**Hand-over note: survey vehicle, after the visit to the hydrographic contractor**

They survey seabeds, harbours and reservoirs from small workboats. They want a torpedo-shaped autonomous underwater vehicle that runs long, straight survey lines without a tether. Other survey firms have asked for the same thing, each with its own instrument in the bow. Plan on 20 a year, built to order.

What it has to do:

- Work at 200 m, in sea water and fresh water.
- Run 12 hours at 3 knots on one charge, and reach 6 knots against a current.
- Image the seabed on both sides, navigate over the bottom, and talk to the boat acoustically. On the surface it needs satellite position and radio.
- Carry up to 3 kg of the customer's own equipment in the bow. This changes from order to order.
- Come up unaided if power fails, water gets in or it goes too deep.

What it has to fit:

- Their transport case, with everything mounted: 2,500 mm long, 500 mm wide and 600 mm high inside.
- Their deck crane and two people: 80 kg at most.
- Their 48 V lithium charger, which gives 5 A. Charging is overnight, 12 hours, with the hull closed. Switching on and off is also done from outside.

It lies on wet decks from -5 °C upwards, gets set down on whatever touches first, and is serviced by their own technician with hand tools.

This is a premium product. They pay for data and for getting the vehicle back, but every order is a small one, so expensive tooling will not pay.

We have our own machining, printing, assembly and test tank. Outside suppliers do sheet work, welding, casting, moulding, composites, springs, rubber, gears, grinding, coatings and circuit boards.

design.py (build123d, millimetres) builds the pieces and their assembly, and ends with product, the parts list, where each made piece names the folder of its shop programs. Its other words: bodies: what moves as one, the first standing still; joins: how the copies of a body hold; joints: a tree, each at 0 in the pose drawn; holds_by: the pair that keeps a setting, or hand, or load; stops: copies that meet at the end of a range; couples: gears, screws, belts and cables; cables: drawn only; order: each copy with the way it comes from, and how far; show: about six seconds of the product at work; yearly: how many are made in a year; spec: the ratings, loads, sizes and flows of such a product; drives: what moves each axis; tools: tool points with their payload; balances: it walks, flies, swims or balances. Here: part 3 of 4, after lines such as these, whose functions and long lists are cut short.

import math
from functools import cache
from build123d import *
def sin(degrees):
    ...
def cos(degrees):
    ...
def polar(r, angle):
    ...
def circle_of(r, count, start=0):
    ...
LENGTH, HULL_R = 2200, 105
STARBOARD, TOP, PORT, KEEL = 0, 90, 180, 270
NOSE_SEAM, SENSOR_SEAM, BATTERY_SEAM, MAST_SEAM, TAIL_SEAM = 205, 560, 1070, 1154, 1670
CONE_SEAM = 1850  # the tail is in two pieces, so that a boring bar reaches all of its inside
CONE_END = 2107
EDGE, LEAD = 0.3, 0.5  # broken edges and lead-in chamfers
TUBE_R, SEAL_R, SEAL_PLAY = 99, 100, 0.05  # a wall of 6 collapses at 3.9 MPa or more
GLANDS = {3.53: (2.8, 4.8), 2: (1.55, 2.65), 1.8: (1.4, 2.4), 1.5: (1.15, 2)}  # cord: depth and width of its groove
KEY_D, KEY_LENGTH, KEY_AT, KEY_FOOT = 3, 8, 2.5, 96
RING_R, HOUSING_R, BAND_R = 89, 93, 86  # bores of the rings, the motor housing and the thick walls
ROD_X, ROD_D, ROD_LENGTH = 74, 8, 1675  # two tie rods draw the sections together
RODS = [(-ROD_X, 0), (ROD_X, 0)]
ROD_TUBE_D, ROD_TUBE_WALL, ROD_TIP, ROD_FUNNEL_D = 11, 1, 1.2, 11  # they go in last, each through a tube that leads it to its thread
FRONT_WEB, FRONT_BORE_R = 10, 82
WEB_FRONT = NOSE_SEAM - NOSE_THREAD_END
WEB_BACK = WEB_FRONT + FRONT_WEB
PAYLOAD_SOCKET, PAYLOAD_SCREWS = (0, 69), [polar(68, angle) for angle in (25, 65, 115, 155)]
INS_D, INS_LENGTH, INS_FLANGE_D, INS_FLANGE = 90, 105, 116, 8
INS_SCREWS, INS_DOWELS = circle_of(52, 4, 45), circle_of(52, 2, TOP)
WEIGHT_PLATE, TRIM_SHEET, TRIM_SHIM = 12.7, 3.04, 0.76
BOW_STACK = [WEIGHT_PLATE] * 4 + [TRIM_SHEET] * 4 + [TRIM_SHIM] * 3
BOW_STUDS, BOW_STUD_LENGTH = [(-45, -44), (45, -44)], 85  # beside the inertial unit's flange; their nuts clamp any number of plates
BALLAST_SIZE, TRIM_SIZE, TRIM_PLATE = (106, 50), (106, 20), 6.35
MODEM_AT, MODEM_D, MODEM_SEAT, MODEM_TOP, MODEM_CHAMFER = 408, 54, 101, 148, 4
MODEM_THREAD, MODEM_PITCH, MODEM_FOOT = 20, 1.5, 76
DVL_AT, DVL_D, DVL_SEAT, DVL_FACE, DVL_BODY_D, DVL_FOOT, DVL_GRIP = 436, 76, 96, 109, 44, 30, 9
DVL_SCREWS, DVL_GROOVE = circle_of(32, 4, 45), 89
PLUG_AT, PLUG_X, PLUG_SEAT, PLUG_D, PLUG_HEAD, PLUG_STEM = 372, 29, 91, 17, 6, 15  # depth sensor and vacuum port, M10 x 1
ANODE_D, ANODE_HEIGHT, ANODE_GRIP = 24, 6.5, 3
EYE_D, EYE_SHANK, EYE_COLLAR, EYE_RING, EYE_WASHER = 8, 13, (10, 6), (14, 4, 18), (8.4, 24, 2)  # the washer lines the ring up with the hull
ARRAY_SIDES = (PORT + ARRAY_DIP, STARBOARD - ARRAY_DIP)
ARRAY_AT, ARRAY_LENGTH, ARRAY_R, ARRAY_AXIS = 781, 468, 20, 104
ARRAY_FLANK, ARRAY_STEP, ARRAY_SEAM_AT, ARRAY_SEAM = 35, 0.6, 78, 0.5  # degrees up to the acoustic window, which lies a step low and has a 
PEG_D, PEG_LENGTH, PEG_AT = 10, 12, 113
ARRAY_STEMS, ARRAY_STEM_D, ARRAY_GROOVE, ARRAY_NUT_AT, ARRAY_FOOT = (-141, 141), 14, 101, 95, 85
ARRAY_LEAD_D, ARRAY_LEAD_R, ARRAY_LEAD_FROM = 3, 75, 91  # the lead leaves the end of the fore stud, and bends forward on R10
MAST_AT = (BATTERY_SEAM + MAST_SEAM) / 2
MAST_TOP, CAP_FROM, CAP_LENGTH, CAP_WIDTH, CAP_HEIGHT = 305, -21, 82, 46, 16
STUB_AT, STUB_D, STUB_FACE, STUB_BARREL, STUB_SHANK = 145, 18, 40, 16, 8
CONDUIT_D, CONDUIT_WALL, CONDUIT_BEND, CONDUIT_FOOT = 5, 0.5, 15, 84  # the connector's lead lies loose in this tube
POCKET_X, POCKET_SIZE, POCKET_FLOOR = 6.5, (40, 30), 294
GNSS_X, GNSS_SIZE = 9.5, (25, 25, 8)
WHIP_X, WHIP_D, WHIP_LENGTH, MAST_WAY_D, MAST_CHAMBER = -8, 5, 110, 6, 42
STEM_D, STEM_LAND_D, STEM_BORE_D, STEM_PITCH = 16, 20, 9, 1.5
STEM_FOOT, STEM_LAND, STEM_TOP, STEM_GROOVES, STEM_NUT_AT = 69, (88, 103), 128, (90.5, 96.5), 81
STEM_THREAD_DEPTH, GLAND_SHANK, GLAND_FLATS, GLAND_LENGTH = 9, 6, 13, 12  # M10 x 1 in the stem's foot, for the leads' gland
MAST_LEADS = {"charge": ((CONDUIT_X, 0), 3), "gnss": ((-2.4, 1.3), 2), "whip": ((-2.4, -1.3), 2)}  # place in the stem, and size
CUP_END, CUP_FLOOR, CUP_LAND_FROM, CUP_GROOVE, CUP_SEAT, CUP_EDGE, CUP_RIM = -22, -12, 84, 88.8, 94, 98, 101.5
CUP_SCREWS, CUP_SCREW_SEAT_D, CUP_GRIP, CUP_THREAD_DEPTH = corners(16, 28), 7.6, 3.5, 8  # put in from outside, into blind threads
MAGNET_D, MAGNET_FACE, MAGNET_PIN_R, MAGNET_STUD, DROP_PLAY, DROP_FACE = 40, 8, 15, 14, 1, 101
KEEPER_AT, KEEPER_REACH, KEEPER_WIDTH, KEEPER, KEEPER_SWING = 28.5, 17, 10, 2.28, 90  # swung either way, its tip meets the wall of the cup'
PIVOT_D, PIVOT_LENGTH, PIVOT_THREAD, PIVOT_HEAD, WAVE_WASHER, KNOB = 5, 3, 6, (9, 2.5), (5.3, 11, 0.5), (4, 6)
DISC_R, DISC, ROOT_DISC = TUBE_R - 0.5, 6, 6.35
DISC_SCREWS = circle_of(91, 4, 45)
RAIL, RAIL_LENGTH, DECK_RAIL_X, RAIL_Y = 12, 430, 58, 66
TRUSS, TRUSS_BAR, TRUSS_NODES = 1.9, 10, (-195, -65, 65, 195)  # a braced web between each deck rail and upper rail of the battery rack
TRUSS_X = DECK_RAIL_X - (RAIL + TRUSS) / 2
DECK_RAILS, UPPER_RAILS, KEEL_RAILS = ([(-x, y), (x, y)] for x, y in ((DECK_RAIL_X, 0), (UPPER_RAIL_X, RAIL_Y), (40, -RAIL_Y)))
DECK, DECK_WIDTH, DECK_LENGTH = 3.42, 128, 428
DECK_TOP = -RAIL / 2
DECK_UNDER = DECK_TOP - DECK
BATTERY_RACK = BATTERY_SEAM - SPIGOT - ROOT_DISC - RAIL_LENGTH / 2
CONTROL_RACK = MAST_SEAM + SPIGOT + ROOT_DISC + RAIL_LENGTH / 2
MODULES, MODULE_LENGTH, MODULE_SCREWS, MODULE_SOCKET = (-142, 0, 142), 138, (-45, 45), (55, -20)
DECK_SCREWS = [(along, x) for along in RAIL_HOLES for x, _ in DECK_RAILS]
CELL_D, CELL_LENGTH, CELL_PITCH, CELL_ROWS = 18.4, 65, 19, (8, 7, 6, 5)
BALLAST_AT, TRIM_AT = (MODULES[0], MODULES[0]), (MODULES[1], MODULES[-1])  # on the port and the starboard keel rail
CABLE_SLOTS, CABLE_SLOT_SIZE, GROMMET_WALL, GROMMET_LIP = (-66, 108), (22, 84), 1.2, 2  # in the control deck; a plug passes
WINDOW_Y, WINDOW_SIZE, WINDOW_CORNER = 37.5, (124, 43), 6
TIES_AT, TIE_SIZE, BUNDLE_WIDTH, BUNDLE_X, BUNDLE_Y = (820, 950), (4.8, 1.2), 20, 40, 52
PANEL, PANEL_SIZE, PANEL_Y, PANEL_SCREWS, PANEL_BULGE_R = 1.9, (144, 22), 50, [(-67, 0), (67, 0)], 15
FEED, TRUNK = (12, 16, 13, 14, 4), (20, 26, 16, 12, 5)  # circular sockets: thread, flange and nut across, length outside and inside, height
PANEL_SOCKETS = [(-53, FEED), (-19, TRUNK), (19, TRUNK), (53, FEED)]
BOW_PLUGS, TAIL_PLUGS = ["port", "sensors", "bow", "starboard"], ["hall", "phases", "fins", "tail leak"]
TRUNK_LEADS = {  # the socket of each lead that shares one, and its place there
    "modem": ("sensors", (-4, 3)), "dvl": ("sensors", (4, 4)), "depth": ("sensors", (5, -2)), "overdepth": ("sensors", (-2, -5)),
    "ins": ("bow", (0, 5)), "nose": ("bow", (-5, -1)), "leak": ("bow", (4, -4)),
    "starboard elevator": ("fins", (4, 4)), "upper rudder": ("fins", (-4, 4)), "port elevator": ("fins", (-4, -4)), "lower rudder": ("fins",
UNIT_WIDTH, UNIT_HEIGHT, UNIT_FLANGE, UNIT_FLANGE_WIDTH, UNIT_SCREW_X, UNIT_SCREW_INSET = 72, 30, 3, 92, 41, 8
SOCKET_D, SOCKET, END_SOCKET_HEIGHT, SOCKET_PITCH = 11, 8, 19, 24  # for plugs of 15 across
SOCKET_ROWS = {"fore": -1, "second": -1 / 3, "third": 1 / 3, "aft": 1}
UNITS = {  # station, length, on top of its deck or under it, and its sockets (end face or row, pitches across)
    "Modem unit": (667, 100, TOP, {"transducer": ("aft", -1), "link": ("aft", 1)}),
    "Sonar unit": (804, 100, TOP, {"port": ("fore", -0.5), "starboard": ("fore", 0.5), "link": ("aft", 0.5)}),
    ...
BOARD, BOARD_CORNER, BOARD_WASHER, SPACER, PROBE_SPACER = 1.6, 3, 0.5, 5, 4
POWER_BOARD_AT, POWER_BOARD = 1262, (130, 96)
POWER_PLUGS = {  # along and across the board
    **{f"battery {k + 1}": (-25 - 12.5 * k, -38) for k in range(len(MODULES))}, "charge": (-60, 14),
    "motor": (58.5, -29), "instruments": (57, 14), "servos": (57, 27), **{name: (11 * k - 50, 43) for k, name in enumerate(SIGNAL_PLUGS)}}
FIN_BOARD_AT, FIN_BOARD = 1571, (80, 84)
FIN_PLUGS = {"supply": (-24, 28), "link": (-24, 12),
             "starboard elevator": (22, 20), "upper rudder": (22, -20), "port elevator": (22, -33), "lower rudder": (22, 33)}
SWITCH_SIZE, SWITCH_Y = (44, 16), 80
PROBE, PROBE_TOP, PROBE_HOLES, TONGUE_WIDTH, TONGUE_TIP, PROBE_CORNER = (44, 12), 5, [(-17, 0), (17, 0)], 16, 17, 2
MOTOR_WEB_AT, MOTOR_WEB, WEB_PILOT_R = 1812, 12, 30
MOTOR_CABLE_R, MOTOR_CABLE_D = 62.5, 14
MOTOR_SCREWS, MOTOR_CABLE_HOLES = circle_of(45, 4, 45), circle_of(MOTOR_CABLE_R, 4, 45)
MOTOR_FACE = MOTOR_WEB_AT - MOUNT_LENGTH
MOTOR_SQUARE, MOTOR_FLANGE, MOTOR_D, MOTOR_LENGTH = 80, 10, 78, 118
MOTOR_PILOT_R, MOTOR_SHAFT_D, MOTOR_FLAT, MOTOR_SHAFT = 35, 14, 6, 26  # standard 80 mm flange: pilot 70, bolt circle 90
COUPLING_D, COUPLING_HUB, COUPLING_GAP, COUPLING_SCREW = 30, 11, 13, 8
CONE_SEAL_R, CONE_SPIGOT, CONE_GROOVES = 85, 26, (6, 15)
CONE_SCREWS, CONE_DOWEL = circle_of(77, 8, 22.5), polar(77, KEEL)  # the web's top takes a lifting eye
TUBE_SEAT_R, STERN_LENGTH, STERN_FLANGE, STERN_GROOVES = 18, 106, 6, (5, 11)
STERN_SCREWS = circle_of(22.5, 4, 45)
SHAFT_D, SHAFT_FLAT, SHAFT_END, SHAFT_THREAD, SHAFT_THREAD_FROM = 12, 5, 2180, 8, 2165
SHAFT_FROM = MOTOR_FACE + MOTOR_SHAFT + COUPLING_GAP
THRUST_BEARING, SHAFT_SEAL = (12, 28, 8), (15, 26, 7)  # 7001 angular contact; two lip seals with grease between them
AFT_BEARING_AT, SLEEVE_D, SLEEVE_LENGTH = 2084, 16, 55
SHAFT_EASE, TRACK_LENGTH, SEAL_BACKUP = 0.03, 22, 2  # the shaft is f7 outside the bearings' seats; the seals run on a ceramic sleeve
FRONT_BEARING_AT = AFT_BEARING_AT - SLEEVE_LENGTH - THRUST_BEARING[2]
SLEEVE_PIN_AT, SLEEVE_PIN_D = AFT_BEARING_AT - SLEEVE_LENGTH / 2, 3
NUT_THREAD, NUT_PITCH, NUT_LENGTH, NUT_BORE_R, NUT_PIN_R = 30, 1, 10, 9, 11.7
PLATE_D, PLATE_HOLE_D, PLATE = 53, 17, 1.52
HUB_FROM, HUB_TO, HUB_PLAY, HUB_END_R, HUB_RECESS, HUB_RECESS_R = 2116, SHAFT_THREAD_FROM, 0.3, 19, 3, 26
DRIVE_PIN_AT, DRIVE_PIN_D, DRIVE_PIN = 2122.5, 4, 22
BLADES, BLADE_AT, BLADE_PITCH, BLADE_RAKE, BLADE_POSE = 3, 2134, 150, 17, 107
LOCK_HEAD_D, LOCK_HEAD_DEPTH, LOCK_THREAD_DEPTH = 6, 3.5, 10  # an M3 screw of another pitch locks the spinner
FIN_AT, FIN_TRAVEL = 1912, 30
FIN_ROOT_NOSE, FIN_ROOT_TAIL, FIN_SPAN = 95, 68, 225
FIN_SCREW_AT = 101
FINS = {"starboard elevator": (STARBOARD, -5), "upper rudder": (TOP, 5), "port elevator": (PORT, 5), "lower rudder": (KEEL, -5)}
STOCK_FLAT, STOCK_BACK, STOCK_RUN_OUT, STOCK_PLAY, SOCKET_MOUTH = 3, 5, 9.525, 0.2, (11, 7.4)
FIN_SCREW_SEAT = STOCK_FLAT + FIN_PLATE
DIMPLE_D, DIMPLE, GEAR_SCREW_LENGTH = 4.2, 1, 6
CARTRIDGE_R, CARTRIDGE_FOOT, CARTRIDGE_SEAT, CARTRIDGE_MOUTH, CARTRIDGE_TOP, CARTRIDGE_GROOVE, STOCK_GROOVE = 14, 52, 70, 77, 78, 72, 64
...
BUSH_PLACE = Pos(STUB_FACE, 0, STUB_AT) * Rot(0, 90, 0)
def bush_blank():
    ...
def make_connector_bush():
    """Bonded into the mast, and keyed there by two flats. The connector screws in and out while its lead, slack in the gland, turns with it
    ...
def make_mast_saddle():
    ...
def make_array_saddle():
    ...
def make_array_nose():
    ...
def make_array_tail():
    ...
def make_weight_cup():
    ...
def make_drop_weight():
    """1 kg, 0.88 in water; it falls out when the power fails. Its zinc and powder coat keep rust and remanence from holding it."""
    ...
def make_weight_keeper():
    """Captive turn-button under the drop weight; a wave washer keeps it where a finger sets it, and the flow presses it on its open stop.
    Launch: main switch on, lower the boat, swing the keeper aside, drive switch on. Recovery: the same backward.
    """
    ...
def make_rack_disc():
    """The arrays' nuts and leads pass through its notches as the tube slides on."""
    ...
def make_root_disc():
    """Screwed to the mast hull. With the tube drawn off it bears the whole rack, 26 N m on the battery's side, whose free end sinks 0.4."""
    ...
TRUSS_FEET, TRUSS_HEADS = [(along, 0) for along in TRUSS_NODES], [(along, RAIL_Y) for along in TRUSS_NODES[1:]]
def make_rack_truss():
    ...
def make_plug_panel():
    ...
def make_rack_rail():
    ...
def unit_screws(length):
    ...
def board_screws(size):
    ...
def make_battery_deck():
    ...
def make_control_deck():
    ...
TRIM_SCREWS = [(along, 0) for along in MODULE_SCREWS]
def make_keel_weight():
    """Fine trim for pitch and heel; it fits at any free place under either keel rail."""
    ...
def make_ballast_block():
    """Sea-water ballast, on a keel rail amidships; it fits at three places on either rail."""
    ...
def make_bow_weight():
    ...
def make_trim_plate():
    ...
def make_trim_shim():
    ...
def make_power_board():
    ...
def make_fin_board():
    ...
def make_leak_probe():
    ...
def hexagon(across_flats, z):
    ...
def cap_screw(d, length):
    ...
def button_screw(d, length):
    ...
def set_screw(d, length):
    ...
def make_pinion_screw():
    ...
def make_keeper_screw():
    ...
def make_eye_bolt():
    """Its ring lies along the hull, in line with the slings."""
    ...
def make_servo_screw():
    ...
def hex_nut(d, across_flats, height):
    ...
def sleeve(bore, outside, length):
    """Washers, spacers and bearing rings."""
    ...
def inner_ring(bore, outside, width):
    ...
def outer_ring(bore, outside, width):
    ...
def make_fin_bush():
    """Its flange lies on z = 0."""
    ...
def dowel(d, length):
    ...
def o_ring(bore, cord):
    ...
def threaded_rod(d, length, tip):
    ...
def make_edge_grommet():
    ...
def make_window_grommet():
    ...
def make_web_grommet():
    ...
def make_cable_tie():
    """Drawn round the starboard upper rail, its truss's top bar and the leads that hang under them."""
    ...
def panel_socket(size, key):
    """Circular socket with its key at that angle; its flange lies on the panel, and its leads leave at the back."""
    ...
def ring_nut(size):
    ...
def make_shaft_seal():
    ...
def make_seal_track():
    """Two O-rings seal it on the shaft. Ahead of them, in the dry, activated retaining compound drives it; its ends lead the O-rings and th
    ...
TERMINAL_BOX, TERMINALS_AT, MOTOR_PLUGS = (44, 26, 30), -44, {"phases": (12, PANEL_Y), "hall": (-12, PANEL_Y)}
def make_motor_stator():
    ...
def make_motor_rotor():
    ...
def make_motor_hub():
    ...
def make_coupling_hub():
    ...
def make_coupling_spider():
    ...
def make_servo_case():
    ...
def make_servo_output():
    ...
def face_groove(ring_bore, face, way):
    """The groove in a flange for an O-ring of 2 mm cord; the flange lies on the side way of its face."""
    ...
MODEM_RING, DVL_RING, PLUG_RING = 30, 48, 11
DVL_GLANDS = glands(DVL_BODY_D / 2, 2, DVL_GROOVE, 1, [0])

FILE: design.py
def make_modem_transducer():
    with BuildPart() as transducer:
        revolve(half_section([
            (6, MODEM_FOOT), (6, BAND_R - 2), (MODEM_THREAD / 2, BAND_R - 2), (MODEM_THREAD / 2, MODEM_SEAT), (MODEM_D / 2, MODEM_SEAT),
            (MODEM_D / 2, MODEM_TOP - MODEM_CHAMFER), (MODEM_D / 2 - MODEM_CHAMFER, MODEM_TOP)]), Axis.Z)
        revolve(face_groove(MODEM_RING, MODEM_SEAT, 1), Axis.Z, mode=CUT)
    return transducer.part


def make_doppler_log():
    with BuildPart() as log:
        revolve(half_section([
            (6, DVL_FOOT - SOCKET), (6, DVL_FOOT), (DVL_BODY_D / 2 - 1, DVL_FOOT), (DVL_BODY_D / 2 - SEAL_PLAY, DVL_FOOT + 1), (DVL_BODY_D / 2 - SEAL_PLAY, DVL_SEAT),
            (DVL_D / 2, DVL_SEAT), (DVL_D / 2, DVL_FACE - 1.5), (DVL_D / 2 - 1.5, DVL_FACE)]), Axis.Z)
        revolve(face_groove(DVL_RING, DVL_SEAT, 1), Axis.Z, mode=CUT)
        revolve(groove_sections(DVL_GLANDS), Axis.Z, mode=CUT)
        with Locations(at(circle_of(19, 4), DVL_FACE)):  # the four beams' windows
            drill(23, 0.6)
        with Locations(at(DVL_SCREWS, DVL_FACE)):
            drill(7.6, DVL_FACE - DVL_SEAT - DVL_GRIP)
            drill(CLEARANCE[4], DVL_FACE - DVL_SEAT)
    return log.part


def hull_plug(opening):
    with BuildPart() as plug:
        extrude(hexagon(PLUG_D, 0), PLUG_HEAD)
        Cylinder(5, PLUG_STEM, align=SINKING)
        revolve(face_groove(PLUG_RING, 0, 1), Axis.Z, mode=CUT)
        with Locations((0, 0, PLUG_HEAD)):
            drill(opening, 2.5)
    return plug.part


def make_depth_sensor():
    return hull_plug(3)


def make_depth_switch():
    return hull_plug(5)


def make_vacuum_valve():
    return hull_plug(9)


def make_anode():
    with BuildPart() as anode:
        revolve(half_section(barrel(ANODE_D / 2, 0, ANODE_HEIGHT, LEAD),
                             [(CLEARANCE[4] / 2, 0), (CLEARANCE[4] / 2, ANODE_GRIP), (4.2, ANODE_GRIP), (4.2, ANODE_HEIGHT)]), Axis.Z)
    return anode.part


ARRAY_GLANDS = glands(ARRAY_STEM_D / 2, 1.8, ARRAY_GROOVE, 1, [0])


def make_sonar_array():
    """Potted half-round bar with two sealed studs; the fore one carries its lead."""
    with BuildPart() as array:
        with BuildSketch(Plane.YZ):
            with Locations((0, ARRAY_AXIS)):
                Circle(ARRAY_R)
                with Locations(polar(ARRAY_R, ARRAY_FLANK), polar(ARRAY_R, 180 - ARRAY_FLANK)):  # edges of the acoustic window
                    Circle(ARRAY_STEP + EDGE, mode=CUT)
            Circle(HULL_R, mode=CUT)
        extrude(amount=ARRAY_LENGTH / 2, both=True)
        with BuildSketch(Plane(z_at(ARRAY_AXIS) * Rot(ARRAY_FLANK, 0, 0))):
            with Locations((0, ARRAY_R)):
                Rectangle(ARRAY_LENGTH, 2 * ARRAY_STEP)
            with Locations((ARRAY_SEAM_AT, ARRAY_R - ARRAY_STEP)):
                Circle(ARRAY_SEAM)
        revolve(axis=Axis((0, 0, ARRAY_AXIS), (1, 0, 0)), revolution_arc=180 - 2 * ARRAY_FLANK, mode=CUT)
        with Locations([Pos(0, 0, PEG_AT) * Rot(0, turn, 0) * Pos(0, 0, ARRAY_LENGTH / 2) for turn in (90, -90)]):
            Cylinder(PEG_D / 2, PEG_LENGTH, align=RISING)
        (root, groove_from, groove_to), land_r = ARRAY_GLANDS[0], ARRAY_STEM_D / 2 - 0.03
        stud = half_section([(5.3, ARRAY_FOOT), (6, ARRAY_FOOT + 0.7), (6, TUBE_R + 0.3), (land_r - EDGE, TUBE_R + 0.3), (land_r, TUBE_R + 1), (land_r, groove_from),
                             (root, groove_from), (root, groove_to), (land_r, groove_to), (land_r, HULL_R + 2)])
        for x in ARRAY_STEMS:
            revolve(Pos(x, 0) * stud, Axis((x, 0, 0), (0, 0, 1)))
        with Locations((ARRAY_STEMS[0], 0, ARRAY_LEAD_FROM)):
            drill(ARRAY_LEAD_D + 0.2, ARRAY_LEAD_FROM - ARRAY_FOOT)
    return array.part


def make_mast_connector():
    with BuildPart() as connector:
        Cylinder(5, STUB_SHANK, align=SINKING)
        extrude(hexagon(PLUG_D, 0), 7)
        Cylinder(7.5, 22, align=RISING)
        revolve(face_groove(PLUG_RING, 0, 1), Axis.Z, mode=CUT)
    return connector.part


def make_locking_sleeve():
    with BuildPart() as locking:
        revolve(half_section(barrel(10, 7, 45, 1), [(7.5, 7), (7.5, 42), (3.6, 42), (3.6, 45)]), Axis.Z)
        with Locations((0, 0, 45)):
            with PolarLocations(10.2, 14):
                drill(1.6, 14)
    return locking.part


def make_dummy_plug():
    with BuildPart() as plug:
        revolve(half_section([(7.4, 22), (7.4, 42), (3.5, 42), (3, 76), (5.5, 79), (6, 83, ARC), (4, 87)]), Axis.Z)
    return plug.part


def make_gnss_antenna():
    with BuildPart() as antenna:
        with Locations((GNSS_X, 0, POCKET_FLOOR)):
            Box(*GNSS_SIZE, align=RISING)
    return antenna.part


def make_stem_potting():
    """Cast round the antennas' leads and the lead tube, down into the stem, where it holds back the sea."""
    with BuildPart() as potting:
        mast_ways(Mode.ADD)
        hull_surface(HULL_R + EDGE)
        with Locations((0, 0, STEM_TOP)):
            Cylinder(STEM_BORE_D / 2, STEM_TOP - CONDUIT_FOOT - 2, align=SINKING)
        add([make_mast_stem(), lead_way(CONDUIT_D)], mode=CUT)
        add(BUSH_PLACE * bush_blank(), mode=CUT)
    return potting.part


def make_stem_gland():
    """Its cap squeezes a rubber insert on the three leads."""
    neck = GLAND_LENGTH / 3
    with BuildPart() as gland:
        Cylinder(5, GLAND_SHANK, align=SINKING)
        extrude(hexagon(GLAND_FLATS, 0), GLAND_LENGTH)
        revolve(groove_sections([(GLAND_FLATS / 2 - 1, neck, neck + 1)]), Axis.Z, mode=CUT)
        for place, d in MAST_LEADS.values():
            with Locations(at([place], GLAND_LENGTH)):
                drill(d + 0.1, GLAND_LENGTH + GLAND_SHANK)
    return gland.part


def make_cap_potting():
    with BuildPart() as potting:
        extrude(pocket_outline(), MAST_TOP - POCKET_FLOOR)
        with Locations((GNSS_X, 0, POCKET_FLOOR)):
            Box(*GNSS_SIZE, align=RISING, mode=CUT)
    return potting.part


def make_release_magnet():
    """Potted in an anodised case, which has the seal's groove; a pin key in its face screws it home."""
    with BuildPart() as magnet:
        revolve(half_section([(5, CUP_FLOOR - MAGNET_STUD), (5, CUP_FLOOR), *barrel(MAGNET_D / 2, CUP_FLOOR, MAGNET_FACE, LEAD)]), Axis.Z)
        revolve(face_groove(MODEM_RING, CUP_FLOOR, 1), Axis.Z, mode=CUT)
        with Locations(at(circle_of(MAGNET_PIN_R, 2), MAGNET_FACE)):
            drill(4, 4)
    return magnet.part


def make_inertial_unit():
    with BuildPart() as unit:
        revolve(half_section([*barrel(INS_FLANGE_D / 2, 0, INS_FLANGE, LEAD), (INS_D / 2, INS_FLANGE), (INS_D / 2, INS_LENGTH - 3), (INS_D / 2 - 3, INS_LENGTH),
                              (7, INS_LENGTH), (7, INS_LENGTH + SOCKET)]), Axis.Z)
        revolve(groove_sections([(INS_D / 2 - 1, z, z + 2) for z in (35, 70)]), Axis.Z, mode=CUT)
        for places, d in ((INS_SCREWS, CLEARANCE[5]), (INS_DOWELS, DOWEL_D + 0.1)):
            with Locations(at(places, INS_FLANGE)):
                drill(d, INS_FLANGE)
    return unit.part


MODULE_LID, MODULE_INSERT, MODULE_SOCKET_HEIGHT = 7, 5.5, 14
MODULE_THREADS = [(along, x) for along in MODULE_SCREWS for x, _ in DECK_RAILS]


def make_battery_module():
    """Two banks of 26 cells that lie end to end along the hull, under a lid with the protection board. It hangs from the deck."""
    first = MODULE_LID + CELL_PITCH / 2
    cells = [((k - (count - 1) / 2) * CELL_PITCH, -first - row * CELL_PITCH * cos(30)) for row, count in enumerate(CELL_ROWS) for k in range(count)]
    with BuildPart() as module:
        with BuildSketch(Plane.YZ):
            with Locations(cells):
                Circle(CELL_D / 2)
        extrude(amount=CELL_LENGTH + 1, both=True)
        with BuildSketch([Plane.YZ.offset(x) for x in (3.5 - MODULE_LENGTH / 2, 0, MODULE_LENGTH / 2 - 3.5)]):
            (top_x, top_z), (low_x, low_z) = cells[CELL_ROWS[0] - 1], cells[-1]
            Polygon((-top_x, top_z), (-low_x, low_z), (low_x, low_z), (top_x, top_z), align=None)
            offset(amount=CELL_PITCH / 2 + 1)
        extrude(amount=3.5, both=True)
        Box(MODULE_LENGTH, DECK_WIDTH + 6, MODULE_LID, align=SINKING)
        with Locations(MODULE_SOCKET):
            Cylinder(8, MODULE_SOCKET_HEIGHT, align=RISING)
        with Locations(MODULE_THREADS):
            drill(4, MODULE_INSERT)
    return module.part


def unit_socket(name, socket_name):
    """The frame of a unit's socket, in the unit: z points out of it. Across counts to starboard."""
    _, length, side, sockets = UNITS[name]
    face, across = sockets[socket_name]
    across *= SOCKET_PITCH * sin(side)
    if face in ("bow", "stern"):
        way = 1 if face == "stern" else -1
        return Pos(way * length / 2, across, END_SOCKET_HEIGHT) * Rot(0, way * 90, 0)
    return Pos(SOCKET_ROWS[face] * (length / 2 - 10), across, UNIT_HEIGHT)


def cased_unit(name):
    """Ribbed aluminium case on a flange, with keyed sockets."""
    _, length, _, sockets = UNITS[name]
    with BuildPart() as unit:
        Box(length, UNIT_WIDTH, UNIT_HEIGHT, align=RISING)
        chamfer(unit.edges().filter_by(Axis.X).group_by(Axis.Z)[-1], 2)
        with Locations([(0, side * UNIT_WIDTH / 2, z) for side in (-1, 1) for z in (9, 14, 19, 24)]):
            Box(length, 4, 2.5, mode=CUT)
        with BuildSketch():
            RectangleRounded(length, UNIT_FLANGE_WIDTH, 4)
            with Locations(unit_screws(length)):
                Circle(CLEARANCE[3] / 2, mode=CUT)
        extrude(amount=UNIT_FLANGE)
        with Locations([unit_socket(name, socket_name) for socket_name in sockets]):
            Cylinder(SOCKET_D / 2, SOCKET, align=RISING)
            with Locations((SOCKET_D / 2, 0, 0)):
                Box(1.6, 2, SOCKET, align=RISING)
    return unit.part


SWITCH_HEIGHT, SWITCH_FLANGE = 9, 2


def make_magnetic_switch():
    with BuildPart() as switch:
        with BuildSketch():
            RectangleRounded(*SWITCH_SIZE, 3)
            with Locations(PROBE_HOLES):
                Circle(CLEARANCE[3] / 2, mode=CUT)
        extrude(amount=SWITCH_FLANGE)
        Box(24, 12, SWITCH_HEIGHT, align=RISING)
    return switch.part


# ---- Places
AXIS_HEIGHT = FIN_SPAN  # the lower rudder's tip is on the floor
BOAT = Location(Plane((0, 0, AXIS_HEIGHT), (-1, 0, 0), (0, 1, 0)))
RATIO = GEAR_TEETH / PINION_TEETH
CARTRIDGES = [radial(side, FIN_AT) for side, _ in FINS.values()]
STOCKS = [radial(side, FIN_AT) * Rot(0, 0, helm) for side, helm in FINS.values()]
SERVOS = [radial(side, SERVO_AT) for side, _ in FINS.values()]
PINIONS = [radial(side, SERVO_AT) * Rot(0, 0, 180 / PINION_TEETH - RATIO * helm) for side, helm in FINS.values()]
SPINDLES = [stock * Rot(0, 0, turn) for stock, turn in zip(STOCKS, (0, 180, 0, 0))]  # the red fin's flat faces the other way
FIN_CLAMPS = [spindle * z_at(FIN_SCREW_AT) * Rot(-90, 0, 0) for spindle in SPINDLES]
SHAFT = Rot(0, 0, BLADE_POSE)
COUPLING_FLATS = [(SHAFT_FROM - COUPLING_GAP - COUPLING_HUB / 2, MOTOR_FLAT), (SHAFT_FROM + COUPLING_HUB / 2, SHAFT_FLAT)]
MAST, CUP = radial(TOP, MAST_AT), radial(KEEL, MAST_AT)
STUB, PIVOT = MAST * BUSH_PLACE, CUP * Pos(KEEPER_AT, 0, CUP_RIM)
ARRAYS = [radial(side, ARRAY_AT) for side in ARRAY_SIDES]
STUDS = [array * Pos(x, 0) for array in ARRAYS for x in ARRAY_STEMS]
MODEM, DVL = radial(TOP, MODEM_AT), radial(KEEL, DVL_AT)
HULL_JOINTS = [(NOSE_SEAM, 1), (SENSOR_SEAM, -1), (SENSOR_SEAM, 1), (BATTERY_SEAM, -1), (MAST_SEAM, 1), (TAIL_SEAM, -1)]
RACK_RAILS = {BATTERY_RACK: DECK_RAILS + UPPER_RAILS, CONTROL_RACK: DECK_RAILS + KEEL_RAILS}
RACK_END, RACK_ROOT = RAIL_LENGTH / 2 + DISC, RAIL_LENGTH / 2 + ROOT_DISC
RACK_FACES = {BATTERY_RACK: (BATTERY_RACK - RACK_END, BATTERY_RACK + RACK_ROOT), CONTROL_RACK: (CONTROL_RACK - RACK_ROOT, CONTROL_RACK + RACK_END)}
ROOT_DISCS = [z_at(BATTERY_RACK + RAIL_LENGTH / 2), z_at(CONTROL_RACK - RACK_ROOT)]
TRUSSES = [radial(PORT, BATTERY_RACK, x - TRUSS / 2) for x in (TRUSS_X, -TRUSS_X)]
TRUSS_SCREWS = [truss * place for truss, port_row, starboard_row in zip(TRUSSES, (TRUSS_HEADS, TRUSS_FEET), (TRUSS_FEET, TRUSS_HEADS))
                for place in at(port_row, TRUSS) + at(starboard_row, 0, True)]
UNIT_PLACES = {name: radial(side, station, DECK_TOP if side == TOP else -DECK_UNDER) for name, (station, _, side, _) in UNITS.items()}
POWER_PLACE, FIN_BOARD_PLACE = radial(TOP, POWER_BOARD_AT, DECK_TOP + SPACER), radial(TOP, FIN_BOARD_AT, DECK_TOP + SPACER)
BOARD_POSTS = [place * Pos(*screw) for place, size in ((POWER_PLACE, POWER_BOARD), (FIN_BOARD_PLACE, FIN_BOARD)) for screw in board_screws(size)]
OUTER_DISCS = [Pos(0, 0, BATTERY_RACK - RACK_END) * Rot(0, 180, 0), Pos(0, 0, CONTROL_RACK + RACK_END)]
PROBES = [Pos(0, BOW_PROBE_Y, WEB_BACK + PROBE_SPACER), *(face * Pos(0, PROBE_Y) for face in OUTER_DISCS), Pos(0, TAIL_PROBE_Y, CORE_SEAT - CORE_FLANGE) * Rot(0, 180, 0)]
PANELS = [face * Pos(0, PANEL_Y) for face in OUTER_DISCS]
FEEDS = {name: (panel * Pos(way * x, 0, PANEL), size)
         for panel, way, names in zip(PANELS, (-1, 1), (BOW_PLUGS, TAIL_PLUGS)) for name, (x, size) in zip(names, PANEL_SOCKETS)}
NOSE_FEED = Pos(*PAYLOAD_SOCKET, WEB_FRONT) * FLIP
PROBE_POSTS = [probe * Pos(*hole) for probe in PROBES for hole in PROBE_HOLES]
SWITCH_AT, DRIVE_SWITCH_AT = CONTROL_RACK - RAIL_LENGTH / 2, BATTERY_RACK - RAIL_LENGTH / 2  # a magnet on the hull's top works each by itself
BALLASTS, TRIMS = ([Pos(x, y) * radial(TOP, CONTROL_RACK + along) for (x, y), along in zip(KEEL_RAILS, places)] for places in (BALLAST_AT, TRIM_AT))
STACK_FRONT = WEB_FRONT - sum(BOW_STACK)
ROD_END, WASHER, ROD_NUT = MOTOR_WEB_AT + MOTOR_WEB, 1.6, 6.8


def middles(grooves):
    return [z_at((z0 + z1) / 2) for _, z0, z1 in grooves]


def put(places, piece):
    return [BOAT * place * piece for place in places]


def stacked(thickness):
    return [z_at(WEB_FRONT - sum(BOW_STACK[:k + 1])) for k, plate in enumerate(BOW_STACK) if plate == thickness]


def feeds(*names):
    return [FEEDS[name][0] for name in names]


def feed_nuts(size):
    return [place * z_at(-PANEL) * FLIP for place, its_size in FEEDS.values() if its_size == size]


def face_ring(face, way):
    return z_at(face + way * GLANDS[2][0] / 2)


if __name__ == "__main__":
    thrust_places = [z_at(FRONT_BEARING_AT), z_at(AFT_BEARING_AT)]
    assembly = Compound(children=[
        BOAT * make_nose(),  # Nose-1
        BOAT * z_at(NOSE_SEAM) * make_front_ring(),  # Front ring-1
        BOAT * z_at(NOSE_SEAM) * make_sensor_hull(),  # Sensor hull-1
        BOAT * z_at(SENSOR_SEAM) * make_joint_ring(),  # Joint ring-1
        BOAT * z_at(SENSOR_SEAM) * make_battery_hull(),  # Battery hull-1
        BOAT * z_at(BATTERY_SEAM) * make_mast_hull(),  # Mast hull-1
        BOAT * z_at(MAST_SEAM) * make_control_hull(),  # Control hull-1
        BOAT * z_at(TAIL_SEAM) * make_motor_housing(),  # Motor housing-1
        BOAT * z_at(CONE_SEAM) * make_tail_cone(),  # Tail cone-1
        *put([place for joint in HULL_JOINTS for place in middles(hull_glands(*joint))], o_ring(194, 3.53)),  # Hull O-ring
        *put([z_at(NOSE_SEAM) * place for place in middles(NOSE_GLANDS)], o_ring(178, 3.53)),  # Nose O-ring
        *put([z_at(CONE_SEAM) * place for place in middles(CONE_GLANDS)], o_ring(164, 3.53)),  # Cone O-ring
        *put([radial(KEEL, seam + way * KEY_AT, KEY_FOOT) for seam, way in HULL_JOINTS], dowel(KEY_D, KEY_LENGTH)),  # Key pin
        *put(at(RODS, ROD_END), threaded_rod(ROD_D, ROD_LENGTH, ROD_TIP)),  # Tie rod
        *put(at(RODS, WEB_BACK + LEAD), make_rod_tube()),  # Rod tube
        *put(at(RODS, WEB_FRONT, True), sleeve(8.4, 16, WASHER)),  # Rod washer
        *put(at(RODS, WEB_FRONT - WASHER, True), hex_nut(ROD_D, 13, ROD_NUT)),  # Rod nut
        *put(at(RODS, WEB_FRONT - WASHER - ROD_NUT, True), hex_nut(ROD_D, 13, 4)),  # Rod lock nut
        *put(at(MOTOR_CABLE_HOLES, MOTOR_WEB_AT), make_web_grommet()),  # Web grommet
        *put(at(CONE_SCREWS, MOTOR_WEB_AT, True), cap_screw(5, 25)),  # Cone screw
        *put(at([CONE_DOWEL], CONE_SEAM - CONE_SPIGOT + DOWEL_DEPTH, True) + at(INS_DOWELS, WEB_BACK - DOWEL_DEPTH), dowel(DOWEL_D, DOWEL_LENGTH)),  # Dowel

        BOAT * z_at(MOTOR_FACE) * make_motor_stator(),  # Motor stator-1
        BOAT * SHAFT * z_at(MOTOR_FACE) * make_motor_rotor(),  # Motor rotor-1
        BOAT * z_at(MOTOR_FACE) * make_motor_mount(),  # Motor mount-1
        *put(at(MOTOR_SCREWS, MOTOR_FACE - MOTOR_FLANGE, True), cap_screw(5, 60)),  # Motor screw
        BOAT * SHAFT * z_at(SHAFT_FROM - COUPLING_GAP - COUPLING_HUB) * make_motor_hub(),  # Motor hub-1
        BOAT * SHAFT * z_at(SHAFT_FROM + COUPLING_HUB) * FLIP * make_coupling_hub(),  # Coupling hub-1
        BOAT * SHAFT * z_at(SHAFT_FROM - COUPLING_GAP) * make_coupling_spider(),  # Coupling spider-1
        *put([SHAFT * radial(0, z, flat + COUPLING_SCREW) for z, flat in COUPLING_FLATS], set_screw(4, COUPLING_SCREW)),  # Coupling screw
        BOAT * SHAFT * z_at(SHAFT_FROM) * make_propeller_shaft(),  # Propeller shaft-1
        BOAT * SHAFT * z_at(AFT_BEARING_AT - SLEEVE_LENGTH) * make_thrust_sleeve(),  # Thrust sleeve-1
        BOAT * SHAFT * radial(0, SLEEVE_PIN_AT, -SLEEVE_D / 2) * dowel(SLEEVE_PIN_D, SLEEVE_D),  # Sleeve pin-1
        *put(thrust_places, inner_ring(*THRUST_BEARING)),  # Shaft bearing inner
        *put(thrust_places, outer_ring(*THRUST_BEARING)),  # Shaft bearing outer
        BOAT * z_at(CONE_END) * make_stern_tube(),  # Stern tube-1
        *put([z_at(FRONT_BEARING_AT - k * NUT_LENGTH) for k in (1, 2)], make_bearing_nut()),  # Bearing nut
        *put([z_at(CONE_END) * place for place in middles(STERN_GLANDS)], o_ring(32.5, 2)),  # Stern O-ring
        BOAT * SHAFT * z_at(CONE_END + BEARING_SHOULDER) * make_seal_track(),  # Seal track-1
        *put([SHAFT * z_at(SHAFT_FROM) * place for place in middles(TRACK_GLANDS)], o_ring(9.5, 1.5)),  # Track O-ring
        *put([z_at(CONE_END + z) for z in (SEAL_FLOOR, STERN_FLANGE - SHAFT_SEAL[2])], make_shaft_seal()),  # Shaft seal
        BOAT * z_at(CONE_END + SEAL_FLOOR + SHAFT_SEAL[2]) * sleeve(2 * SEAL_WAY_R, SHAFT_SEAL[1] - 0.2, SEAL_BACKUP),  # Seal backup-1
        BOAT * z_at(CONE_END + STERN_FLANGE) * make_seal_plate(),  # Seal plate-1
        *put(at(STERN_SCREWS, CONE_END + STERN_FLANGE + PLATE), button_screw(3, 16)),  # Stern screw
        BOAT * SHAFT * radial(0, DRIVE_PIN_AT, -DRIVE_PIN / 2) * dowel(DRIVE_PIN_D, DRIVE_PIN),  # Drive pin-1
        BOAT * SHAFT * z_at(HUB_FROM) * make_propeller(),  # Propeller-1
        BOAT * SHAFT * z_at(HUB_TO) * make_spinner(),  # Spinner-1
        BOAT * SHAFT * z_at(LENGTH - LOCK_HEAD_DEPTH) * cap_screw(3, 25),  # Lock screw-1

        *put([STOCKS[0], *STOCKS[2:]], make_fin()),  # Fin
        BOAT * STOCKS[1] * make_red_fin(),  # Red fin-1
        *put([clamp * z_at(STOCK_FLAT) for clamp in FIN_CLAMPS], make_fin_plate()),  # Fin plate
        *put([clamp * z_at(FIN_SCREW_SEAT) for clamp in FIN_CLAMPS], button_screw(4, 10)),  # Fin screw
        *put(SPINDLES, make_fin_stock()),  # Fin stock
        *put(CARTRIDGES, make_fin_cartridge()),  # Fin cartridge
        *put([place * middles(CARTRIDGE_GLANDS)[0] for place in CARTRIDGES], o_ring(24.5, 2)),  # Cartridge O-ring
        *put([place * middles(STOCK_GLANDS)[0] for place in CARTRIDGES], o_ring(11.5, 1.8)),  # Stock O-ring
        *put([place * end for place in CARTRIDGES for end in (z_at(CARTRIDGE_FOOT) * FLIP, z_at(CARTRIDGE_TOP))], make_fin_bush()),  # Fin bush
        *put(STOCKS, make_fin_gear()),  # Fin gear

        *put([stock * DIMPLES[1] * z_at(GEAR_SCREW_LENGTH - DIMPLE) for stock in STOCKS], set_screw(4, GEAR_SCREW_LENGTH)),  # Gear screw
        BOAT * z_at(CORE_SEAT) * make_servo_core(),  # Servo core-1
        *put(at(CORE_SCREWS, CORE_SEAT - CORE_FLANGE, True), cap_screw(4, 12)),  # Core screw
        *put(SERVOS, make_servo_case()),  # Servo case
        *put(PINIONS, make_servo_output()),  # Servo output
        *put([servo * place for servo in SERVOS for place in at(SERVO_SCREWS, SERVO_LUG_AT + SERVO_LUG)], make_servo_screw()),  # Servo screw
        *put(PINIONS, make_servo_pinion()),  # Servo pinion
        *put([place * z_at(PINION_FACE[1]) for place in PINIONS], make_pinion_screw()),  # Pinion screw

        BOAT * MAST * make_mast(),  # Mast-1
        BOAT * MAST * make_mast_stem(),  # Mast stem-1
        *put([MAST * place for place in middles(STEM_GLANDS)], o_ring(16.5, 2)),  # Stem O-ring
        BOAT * MAST * make_mast_saddle(),  # Mast saddle-1
        BOAT * MAST * z_at(STEM_NUT_AT) * FLIP * hex_nut(STEM_D, 24, 8),  # Mast nut-1
        BOAT * MAST * z_at(STEM_FOOT) * FLIP * make_stem_gland(),  # Stem gland-1
        BOAT * MAST * make_lead_tube(),  # Lead tube-1
        BOAT * MAST * Pos(WHIP_X, 0, POCKET_FLOOR - WHIP_LENGTH) * dowel(WHIP_D, WHIP_LENGTH),  # Radio antenna-1
        BOAT * MAST * make_gnss_antenna(),  # GNSS antenna-1
        BOAT * MAST * make_cap_potting(),  # Cap potting-1
        BOAT * MAST * make_stem_potting(),  # Stem potting-1
        BOAT * STUB * make_connector_bush(),  # Connector bush-1
        BOAT * STUB * make_mast_connector(),  # Mast connector-1
        BOAT * STUB * make_locking_sleeve(),  # Locking sleeve-1
        BOAT * STUB * make_dummy_plug(),  # Dummy plug-1
        BOAT * CUP * make_weight_cup(),  # Weight cup-1
        BOAT * CUP * middles(CUP_GLANDS)[0] * o_ring(48.5, 2),  # Cup O-ring-1
        *put([CUP * place for place in at(CUP_SCREWS, CUP_SEAT + CUP_GRIP)], cap_screw(4, 10)),  # Cup screw
        BOAT * CUP * make_release_magnet(),  # Release magnet-1
        BOAT * CUP * make_drop_weight(),  # Drop weight-1
        BOAT * PIVOT * make_weight_keeper(),  # Weight keeper-1
        BOAT * PIVOT * Pos(-KEEPER_REACH, 0) * dowel(*KNOB),  # Keeper knob-1
        BOAT * PIVOT * z_at(KEEPER) * sleeve(*WAVE_WASHER),  # Keeper washer-1
        BOAT * PIVOT * make_keeper_screw(),  # Keeper screw-1

        *put(ARRAYS, make_sonar_array()),  # Sonar array
        *put([array * Pos(-ARRAY_LENGTH / 2, 0) * Rot(0, 0, 180) for array in ARRAYS], make_array_nose()),  # Array nose
        *put([array * Pos(ARRAY_LENGTH / 2, 0) for array in ARRAYS], make_array_tail()),  # Array tail
        *put([stud * middles(ARRAY_GLANDS)[0] for stud in STUDS], o_ring(11, 1.8)),  # Array O-ring
        *put(STUDS, make_array_saddle()),  # Array saddle
        *put([stud * z_at(ARRAY_NUT_AT) * FLIP for stud in STUDS], hex_nut(12, 18, 6)),  # Array nut
        BOAT * MODEM * make_modem_transducer(),  # Modem transducer-1
        *put([MODEM * face_ring(MODEM_SEAT, 1), CUP * face_ring(CUP_FLOOR, 1)], o_ring(MODEM_RING, 2)),  # Face O-ring
        BOAT * DVL * make_doppler_log(),  # Doppler log-1
        BOAT * DVL * face_ring(DVL_SEAT, 1) * o_ring(DVL_RING, 2),  # Log O-ring-1
        BOAT * DVL * middles(DVL_GLANDS)[0] * o_ring(40.5, 2),  # Log body O-ring-1
        *put([DVL * place for place in at(DVL_SCREWS, DVL_SEAT + DVL_GRIP)], cap_screw(4, 16)),  # Log screw
        BOAT * PLUGS[0] * make_depth_sensor(),  # Depth sensor-1
        BOAT * PLUGS[1] * make_vacuum_valve(),  # Vacuum valve-1
        BOAT * PLUGS[2] * make_depth_switch(),  # Depth switch-1
        *put([plug * face_ring(0, 1) for plug in (*PLUGS, STUB)], o_ring(PLUG_RING, 2)),  # Plug O-ring
        *put(ANODES, make_anode()),  # Anode
        *put([anode * z_at(ANODE_GRIP) for anode in ANODES], button_screw(4, 8)),  # Anode screw
        *put(EYES, sleeve(*EYE_WASHER)),  # Eye washer
        *put([eye * z_at(EYE_WASHER[2]) for eye in EYES], make_eye_bolt()),  # Eye bolt
        BOAT * z_at(WEB_BACK) * make_inertial_unit(),  # Inertial unit-1
        *put(at(INS_SCREWS, WEB_BACK + INS_FLANGE), cap_screw(5, 16)),  # Inertial screw
        *put(stacked(WEIGHT_PLATE), make_bow_weight()),  # Bow weight
        *put(stacked(TRIM_SHEET), make_trim_plate()),  # Trim plate
        *put(stacked(TRIM_SHIM), make_trim_shim()),  # Trim shim
        *put(at(BOW_STUDS, WEB_BACK), threaded_rod(6, BOW_STUD_LENGTH, 0.6)),  # Bow stud
        *put(at(BOW_STUDS, STACK_FRONT, True), sleeve(6.4, 12, WASHER)),  # Bow washer
        *put(at(BOW_STUDS, STACK_FRONT - WASHER, True), hex_nut(6, 10, 5.2)),  # Bow nut

        *put([z_at(BATTERY_RACK - RACK_END), z_at(CONTROL_RACK + RAIL_LENGTH / 2)], make_rack_disc()),  # Rack disc
        *put(ROOT_DISCS, make_root_disc()),  # Root disc
        *put([disc * Pos(0, WINDOW_Y) for disc in ROOT_DISCS], make_window_grommet()),  # Window grommet
        *put(TRUSSES, make_rack_truss()),  # Rack truss
        *put(TRUSS_SCREWS, button_screw(4, 10)),  # Truss screw
        *put([place for rack, rails in RACK_RAILS.items() for place in at(rails, rack)], make_rack_rail()),  # Rack rail
        *put([place for rack, rails in RACK_RAILS.items() for place in at(rails, RACK_FACES[rack][0], True) + at(rails, RACK_FACES[rack][1])], cap_screw(5, 16)),  # Rail screw
        *put(at(DISC_SCREWS, BATTERY_RACK + RAIL_LENGTH / 2, True) + at(DISC_SCREWS, CONTROL_RACK - RAIL_LENGTH / 2), cap_screw(4, 16)),  # Disc screw
        BOAT * radial(TOP, BATTERY_RACK, DECK_UNDER) * make_battery_deck(),  # Battery deck-1
        *put([radial(TOP, BATTERY_RACK + z, DECK_UNDER) for z in MODULES], make_battery_module()),  # Battery module
        *put([radial(TOP, BATTERY_RACK) * place for place in at(DECK_SCREWS, RAIL / 2)], cap_screw(4, 20)),  # Module screw
        BOAT * radial(TOP, CONTROL_RACK, DECK_UNDER) * make_control_deck(),  # Control deck-1
        *put([radial(TOP, CONTROL_RACK) * place for place in at(DECK_SCREWS, RAIL / 2)], cap_screw(4, 20)),  # Deck screw
        *put([radial(TOP, CONTROL_RACK) * place for place in at(DECK_SCREWS, DECK_UNDER, True)], hex_nut(4, 7, 3.2)),  # Deck nut
        *put([radial(TOP, CONTROL_RACK + along, DECK_UNDER) for along in CABLE_SLOTS], make_edge_grommet()),  # Edge grommet
        *put([z_at(z) * Rot(0, turn, 0) for z in TIES_AT for turn in (180, 0)], make_cable_tie()),  # Cable tie
        *put(PANELS, make_plug_panel()),  # Plug panel
        *put([panel * place for panel in PANELS for place in at(PANEL_SCREWS, PANEL)], cap_screw(3, 8)),  # Panel screw
        *put([*feeds("port", "hall"), NOSE_FEED], panel_socket(FEED, 0)),  # Feed-through
        *put(feeds("starboard", "tail leak"), panel_socket(FEED, 90)),  # Coded feed-through
        *put(feeds("bow", "fins"), panel_socket(TRUNK, 0)),  # Trunk socket
        *put(feeds("sensors"), panel_socket(TRUNK, 90)),  # Sensor socket
        *put(feeds("phases"), panel_socket(TRUNK, 180)),  # Power feed-through
        *put([*feed_nuts(FEED), NOSE_FEED * z_at(-FRONT_WEB) * FLIP], ring_nut(FEED)),  # Ring nut
        *put(feed_nuts(TRUNK), ring_nut(TRUNK)),  # Trunk nut
        *put([ballast * z_at(RAIL / 2) for ballast in BALLASTS], make_ballast_block()),  # Ballast block
        *put([ballast * place for ballast in BALLASTS for place in at(TRIM_SCREWS, -RAIL / 2, True)], cap_screw(4, 20)),  # Ballast screw
        *put([trim * z_at(-RAIL / 2 - TRIM_PLATE) for trim in TRIMS], make_keel_weight()),  # Keel weight
        *put([trim * place for trim in TRIMS for place in at(TRIM_SCREWS, RAIL / 2)], cap_screw(4, 16)),  # Keel screw
        BOAT * UNIT_PLACES["Modem unit"] * cased_unit("Modem unit"),  # Modem unit-1
        BOAT * UNIT_PLACES["Sonar unit"] * cased_unit("Sonar unit"),  # Sonar unit-1
        BOAT * UNIT_PLACES["Payload computer"] * cased_unit("Payload computer"),  # Payload computer-1
        BOAT * UNIT_PLACES["Radio unit"] * cased_unit("Radio unit"),  # Radio unit-1
        BOAT * UNIT_PLACES["Control computer"] * cased_unit("Control computer"),  # Control computer-1
        BOAT * UNIT_PLACES["Instrument converter"] * cased_unit("Instrument converter"),  # Instrument converter-1
        BOAT * UNIT_PLACES["Servo converter"] * cased_unit("Servo converter"),  # Servo converter-1
        BOAT * UNIT_PLACES["Motor controller"] * cased_unit("Motor controller"),  # Motor controller-1
        *put([UNIT_PLACES[name] * place for name, unit in UNITS.items() for place in at(unit_screws(unit[1]), UNIT_FLANGE)], cap_screw(3, 6)),  # Unit screw
        BOAT * POWER_PLACE * make_power_board(),  # Power board-1
        BOAT * FIN_BOARD_PLACE * make_fin_board(),  # Fin board-1
        *put(PROBES, make_leak_probe()),  # Leak probe
        *put([post * FLIP for post in BOARD_POSTS], sleeve(3.2, 6, SPACER)),  # Board spacer
        *put([post * FLIP for post in PROBE_POSTS[:2]], sleeve(3.2, 6, PROBE_SPACER)),  # Probe spacer
        *put([post * z_at(BOARD) for post in BOARD_POSTS], sleeve(3.2, 7, BOARD_WASHER)),  # Board washer
        *put([post * z_at(BOARD + BOARD_WASHER) for post in BOARD_POSTS], cap_screw(3, 10)),  # Board screw
        *put([post * z_at(BOARD) for post in PROBE_POSTS[:2]], cap_screw(3, 12)),  # Probe screw
        *put([post * z_at(BOARD) for post in PROBE_POSTS[2:6]], cap_screw(3, 8)),  # Bilge screw
        *put([post * z_at(BOARD) for post in PROBE_POSTS[6:]], make_servo_screw()),  # Tail probe screw
        BOAT * Pos(0, SWITCH_Y, SWITCH_AT) * make_magnetic_switch(),  # Magnetic switch-1
        BOAT * Pos(0, SWITCH_Y, DRIVE_SWITCH_AT) * make_magnetic_switch(),  # Drive switch-1
        *put([place for z in (SWITCH_AT, DRIVE_SWITCH_AT) for place in at(SWITCH_SCREWS, z + SWITCH_FLANGE)], cap_screw(3, 8)),  # Switch screw
    ])


# ---- The product
def world(point):
    return [round(v, 2) for v in (BOAT * Pos(*point)).position]


def heading(way):
    x, y, z = way
    return [round(-x, 4), round(z, 4), round(y, 4)]


def outward(side):
    return heading((*polar(1, side), 0))


def axis_of(place):
    return heading((place * z_at(1)).position - place.position)


AHEAD, ASTERN, ABOVE, BELOW = heading((0, 0, -1)), heading((0, 0, 1)), outward(TOP), outward(KEEL)


def copies(piece, first, last=None):
    return [f"{piece}-{k}" for k in range(first, (last or first) + 1)]


def step(names, way, travel):
    return {"put": [names] if isinstance(names, str) else names, "from": way, "travel": travel}


def first(name):
    return {"put": [name] if isinstance(name, str) else name}


def stretched(names):
    return {"put": names, "in_place": "opened"}  # O-rings and grommets are stretched or folded into place


def group(name, *steps):
    return {"group": name, "steps": list(steps)}


def thread(male, d, pitch, z0, z1, x=0, y=0):
    return {"male": male, "d": d, "pitch": pitch, "from": [x, y, z0], "to": [x, y, z1]}


def made(folder, material, finish, *threads):
    return {"folder": folder, "material": material, "finish": finish, **({"threads": list(threads)} if threads else {})}


def unit(name, material, finish, grams, *threads):
    return {"bought": name, "material": material, "finish": finish, "grams": grams, **({"threads": list(threads)} if threads else {})}


def stainless(name):
    return {"bought": name, "material": "stainless steel 316", "finish": "stainless steel"}


def nitrile(size):
    return {"bought": f"ORING {size}", "material": "rubber NBR", "finish": "black rubber"}


def cable(d, finish, *points, bend=0):
    """Straight runs through the points, with bends of that radius, or of a little over three diameters."""
    points = [Vector(point) for point in points]
    ways = [(b - a).normalized() for a, b in zip(points, points[1:])]
    through = [(points[0], ways[0])]
    for corner, before, after in zip(points[1:], ways, ways[1:]):
        lead = max((bend or 3.3 * d) * math.tan(math.radians(before.get_angle(after)) / 2), d)
        through += [(corner - before * lead, before), (corner + after * lead, after)]
    through.append((points[-1], ways[-1]))
    return {"d": d, "finish": finish, "through": [["hull", world(point), heading(way)] for point, way in through]}


def wire_pair(*points):
    """Two single cores side by side."""
    return [cable(1.5, finish, *[(x + side, y, z + side * (0 < k)) for k, (x, y, z) in enumerate(points)]) for side, finish in ((-0.9, "white rubber"), (0.9, "black rubber"))]


def mouth(name, socket_name):
    return tuple((UNIT_PLACES[name] * unit_socket(name, socket_name) * z_at(SOCKET)).position)


def rise(point, y):
    """From a socket that looks up, to the level y."""
    return [point, (point[0], y, point[2])]


def fall(point, y):
    return rise(point, y)[::-1]


def from_below(name, socket_name, y):
    """From a unit under the control deck, through the nearer slot, up to the level y."""
    x, low, z = mouth(name, socket_name)
    slot = min((CONTROL_RACK + along for along in CABLE_SLOTS), key=lambda station: abs(station - z))
    return [(x, low, z), (x, low, slot), (x, y, slot)]


def power_plug(name):
    return tuple((POWER_PLACE * Pos(*POWER_PLUGS[name], BOARD)).position)


def fin_plug(name):
    return tuple((FIN_BOARD_PLACE * Pos(*FIN_PLUGS[name], BOARD)).position)


def lane(x, y, start, end):
    return [(x, y, start), (x, y, end)]


def battery_lead(k, x):
    z = BATTERY_RACK + MODULES[k] + MODULE_SOCKET[0]
    start = (MODULE_SOCKET[1], DECK_UNDER + MODULE_SOCKET_HEIGHT, z)
    plug = power_plug(f"battery {k + 1}")
    return cable(6, "red rubber", *rise(start, HIGH), *lane(x, HIGH, z + 50, plug[2] - 35), *fall(plug, HIGH))


def panel_lead(name):
    """The frame and the size of a lead's socket; leads that share one lie side by side."""
    socket_name, shift = TRUNK_LEADS.get(name, (name, (0, 0)))
    place, size = FEEDS[socket_name]
    return Pos(*shift) * place, size


def inboard(name):
    """From a panel's inner socket, straight on for the length of its plug."""
    place, (_, _, _, inside, _) = panel_lead(name)
    return [tuple((place * z_at(-z)).position) for z in (inside, inside + 25)]


def outboard(name):
    place, (_, _, outside, _, _) = panel_lead(name)
    return tuple((place * z_at(outside)).position)


def bight(name):
    """The slack before the bow's panel, which lets the sensor section come a hand's width off."""
    x, y, z = outboard(name)
    return [(x, y, z - 90), (x, y, z - 60), (x, -25, z - 60), (x, -25, z - 26), (x, y, z - 26), (x, y, z)]


def coil(name, r, turn, start, end):
    """The slack behind the tail's panel: a loose turn of so many degrees round the motor, between two stations."""
    x, y, z = outboard(name)
    angle, count = math.degrees(math.atan2(y, x)), round(abs(turn) / 45)
    return [(x, y, z), (x, y, start - 8), *[(*polar(r, angle + turn * k / count), start + (end - start) * k / count) for k in range(1, count + 1)]]


def to_web(name, r, hole):
    """From the tail's panel, round the motor and through a hole in its web."""
    x, y, _ = outboard(name)
    turn = (math.degrees(math.atan2(hole[1], hole[0]) - math.atan2(y, x)) - 150) % 360 + 150
    return [*coil(name, r, turn, TAIL_SEAM, MOTOR_FACE + TERMINALS_AT - SOCKET), (*hole, MOTOR_FACE), (*hole, BEHIND_WEB)]


def servo_leads(name, side):
    hole, lead, plug = polar(MOTOR_CABLE_R, side + 45), polar(SERVO_LEAD_AT, side), fin_plug(name)
    x, y, _ = socket_at = inboard(name)[0]
    return [cable(3, "orange rubber", *rise(plug, 18), (x, y, plug[2] + 8), socket_at),
            cable(3, "orange rubber", *to_web(name, 64, hole), (*lead, BEHIND_WEB), (*lead, SERVO_AT + SERVO_X - SERVO_SIZE[0] / 2))]


def motor_leads(name, d, r):
    end = (*MOTOR_PLUGS[name], MOTOR_FACE + TERMINALS_AT - SOCKET)
    x, y, _ = outboard(name)
    turn = 360 + math.degrees(math.atan2(end[1], end[0]) - math.atan2(y, x)) - 25
    return [cable(d, "black rubber", *from_below("Motor controller", name, PANEL_Y - 8 * (name == "hall")), *inboard(name)[::-1]),
            cable(d, "black rubber", *coil(name, r, turn, TAIL_SEAM, end[2] - 25), (end[0], end[1], end[2] - 14), end)]


def array_leads(side, name):
    """Out of the stud's end, forward between rod tube and cells, through the disc's bay to the panel, and from there to the sonar unit."""
    (x, y), (panel_x, panel_y, panel_z) = polar(ARRAY_LEAD_R, side), outboard(name)
    stud, z = ARRAY_AT + ARRAY_STEMS[0], panel_z - 15
    return [cable(ARRAY_LEAD_D, "blue rubber", (*polar(ARRAY_LEAD_FROM, side), stud), *lane(x, y, stud, z), (panel_x, y, z), (panel_x, panel_y, z), outboard(name)),
            cable(ARRAY_LEAD_D, "blue rubber", *inboard(name), *fall(mouth("Sonar unit", name), LOW))]


def mast_lead(name, finish, top, end, *start, bend=0):
    """From its source down the stem, through the gland, and aft."""
    (along, across), d = MAST_LEADS[name]
    return cable(d, finish, *start, *rise((across, top, MAST_AT + along), UNDER_GLAND), *fall(end, UNDER_GLAND), bend=bend)


def sensor_leads(name, d, x, *start):
    """From a sensor in the bow to the panel, and from there under the upper rail to the control computer."""
    return [cable(d, "grey rubber", *start, *bight(name)), cable(d, "grey rubber", *inboard(name), *lane(x, HIGH, BOW_RUN, MID_RUN + 85), *fall(mouth(COMPUTER, name), HIGH))]


UNDER_GLAND, LOW, HIGH = 42, 46, BUNDLE_Y  # levels of the cable runs above the decks
SIDE_RUN = 46  # the thin pairs lie inside the starboard truss
BOW_RUN, MID_RUN, BEHIND_WEB = BATTERY_RACK - 130, CONTROL_RACK - 70, MOTOR_WEB_AT + MOTOR_WEB + 6.5
COMPUTER = "Control computer"
PROBE_PLUGS = [tuple((probe * z_at(BOARD)).position) for probe in PROBES]
PLUG_LEADS = [tuple((plug * z_at(-PLUG_STEM)).position) for plug in PLUGS]
YELLOW, RED, GREY, BLACK = "#ecd820 paint", "#b8141c paint", "#39434b paint", "#17191c plastic"
CHARCOAL, MOTOR, SERVO = "#2b2d31 plastic", "brushless motor 80 flange 48 V 450 W 2000 rpm with Hall sensors", "brushless servo 40x20x30 7.4 V 270:1 3.5 N m stall with magnetic encoder"
THRUST, CONNECTOR = "angular-contact ball bearing 7001 12x28x8", "wet-mate bulkhead connector 8-way with 0.4 m PTFE lead, locking sleeve and dummy plug"
FIN_COPIES = ["Fin-1", "Red fin-1", "Fin-2", "Fin-3"]
SERVO_NAMES = [f"{name} servo" for name in FINS]
BOW_PLATES = {"Bow weight": WEIGHT_PLATE, "Trim plate": TRIM_SHEET, "Trim shim": TRIM_SHIM}


def fin_steps(k, side):
    out, inward, n = outward(side), outward(side + 180), k + 1
    return [
        group(f"cartridge {n}", first(f"Fin cartridge-{n}"), stretched([f"Stock O-ring-{n}", f"Cartridge O-ring-{n}"]),
              step(f"Fin bush-{2 * n - 1}", inward, 15), step(f"Fin bush-{2 * n}", out, 15), step(f"Fin stock-{n}", out, 60)),
        step(f"@cartridge {n}", out, 80), {"put": [f"Fin gear-{n}"], "path": [[18 * v for v in inward], [120 * v for v in AHEAD]]},
        step(f"Gear screw-{n}", axis_of(STOCKS[k] * DIMPLES[1]), 10)]


def blade_steps(k, side):
    n = k + 1
    return [group(f"blade {n}", first(FIN_COPIES[k]), step(f"Fin plate-{n}", outward(side + 180), 70)),
            step(f"@blade {n}", outward(side), 80), step(f"Fin screw-{n}", axis_of(FIN_CLAMPS[k]), 15)]


def servo_steps(k, side):
    out, n = outward(side), k + 1
    return [step([f"Servo case-{n}", f"Servo output-{n}"], out, 70), step(copies("Servo screw", 4 * k + 1, 4 * n), out, 20),
            step(f"Servo pinion-{n}", out, 15), step(f"Pinion screw-{n}", out, 15)]


def array_steps(k, side):
    out, inward, n, studs = outward(side), outward(side + 180), k + 1, (2 * k + 1, 2 * k + 2)
    return [
        group(f"array {n}", first(f"Sonar array-{n}"), step(f"Array nose-{n}", AHEAD, 20), step(f"Array tail-{n}", ASTERN, 20), stretched(copies("Array O-ring", *studs))),
        step(f"@array {n}", out, 35), step(copies("Array saddle", *studs), inward, 20), step(copies("Array nut", *studs), inward, 20)]


def unit_steps(*names):
    steps = []
    for name in names:
        k, way = list(UNITS).index(name), outward(UNITS[name][2])
        steps += [step(f"{name}-1", way, 50), step(copies("Unit screw", 4 * k + 1, 4 * k + 4), way, 15)]
    return steps


def board_steps(board, k):
    spacers, washers, screws = (copies(f"Board {piece}", 4 * k + 1, 4 * k + 4) for piece in ("spacer", "washer", "screw"))
    return [step(spacers, ABOVE, 15), step(board, ABOVE, 30), step(washers, ABOVE, 20), step(screws, ABOVE, 20)]
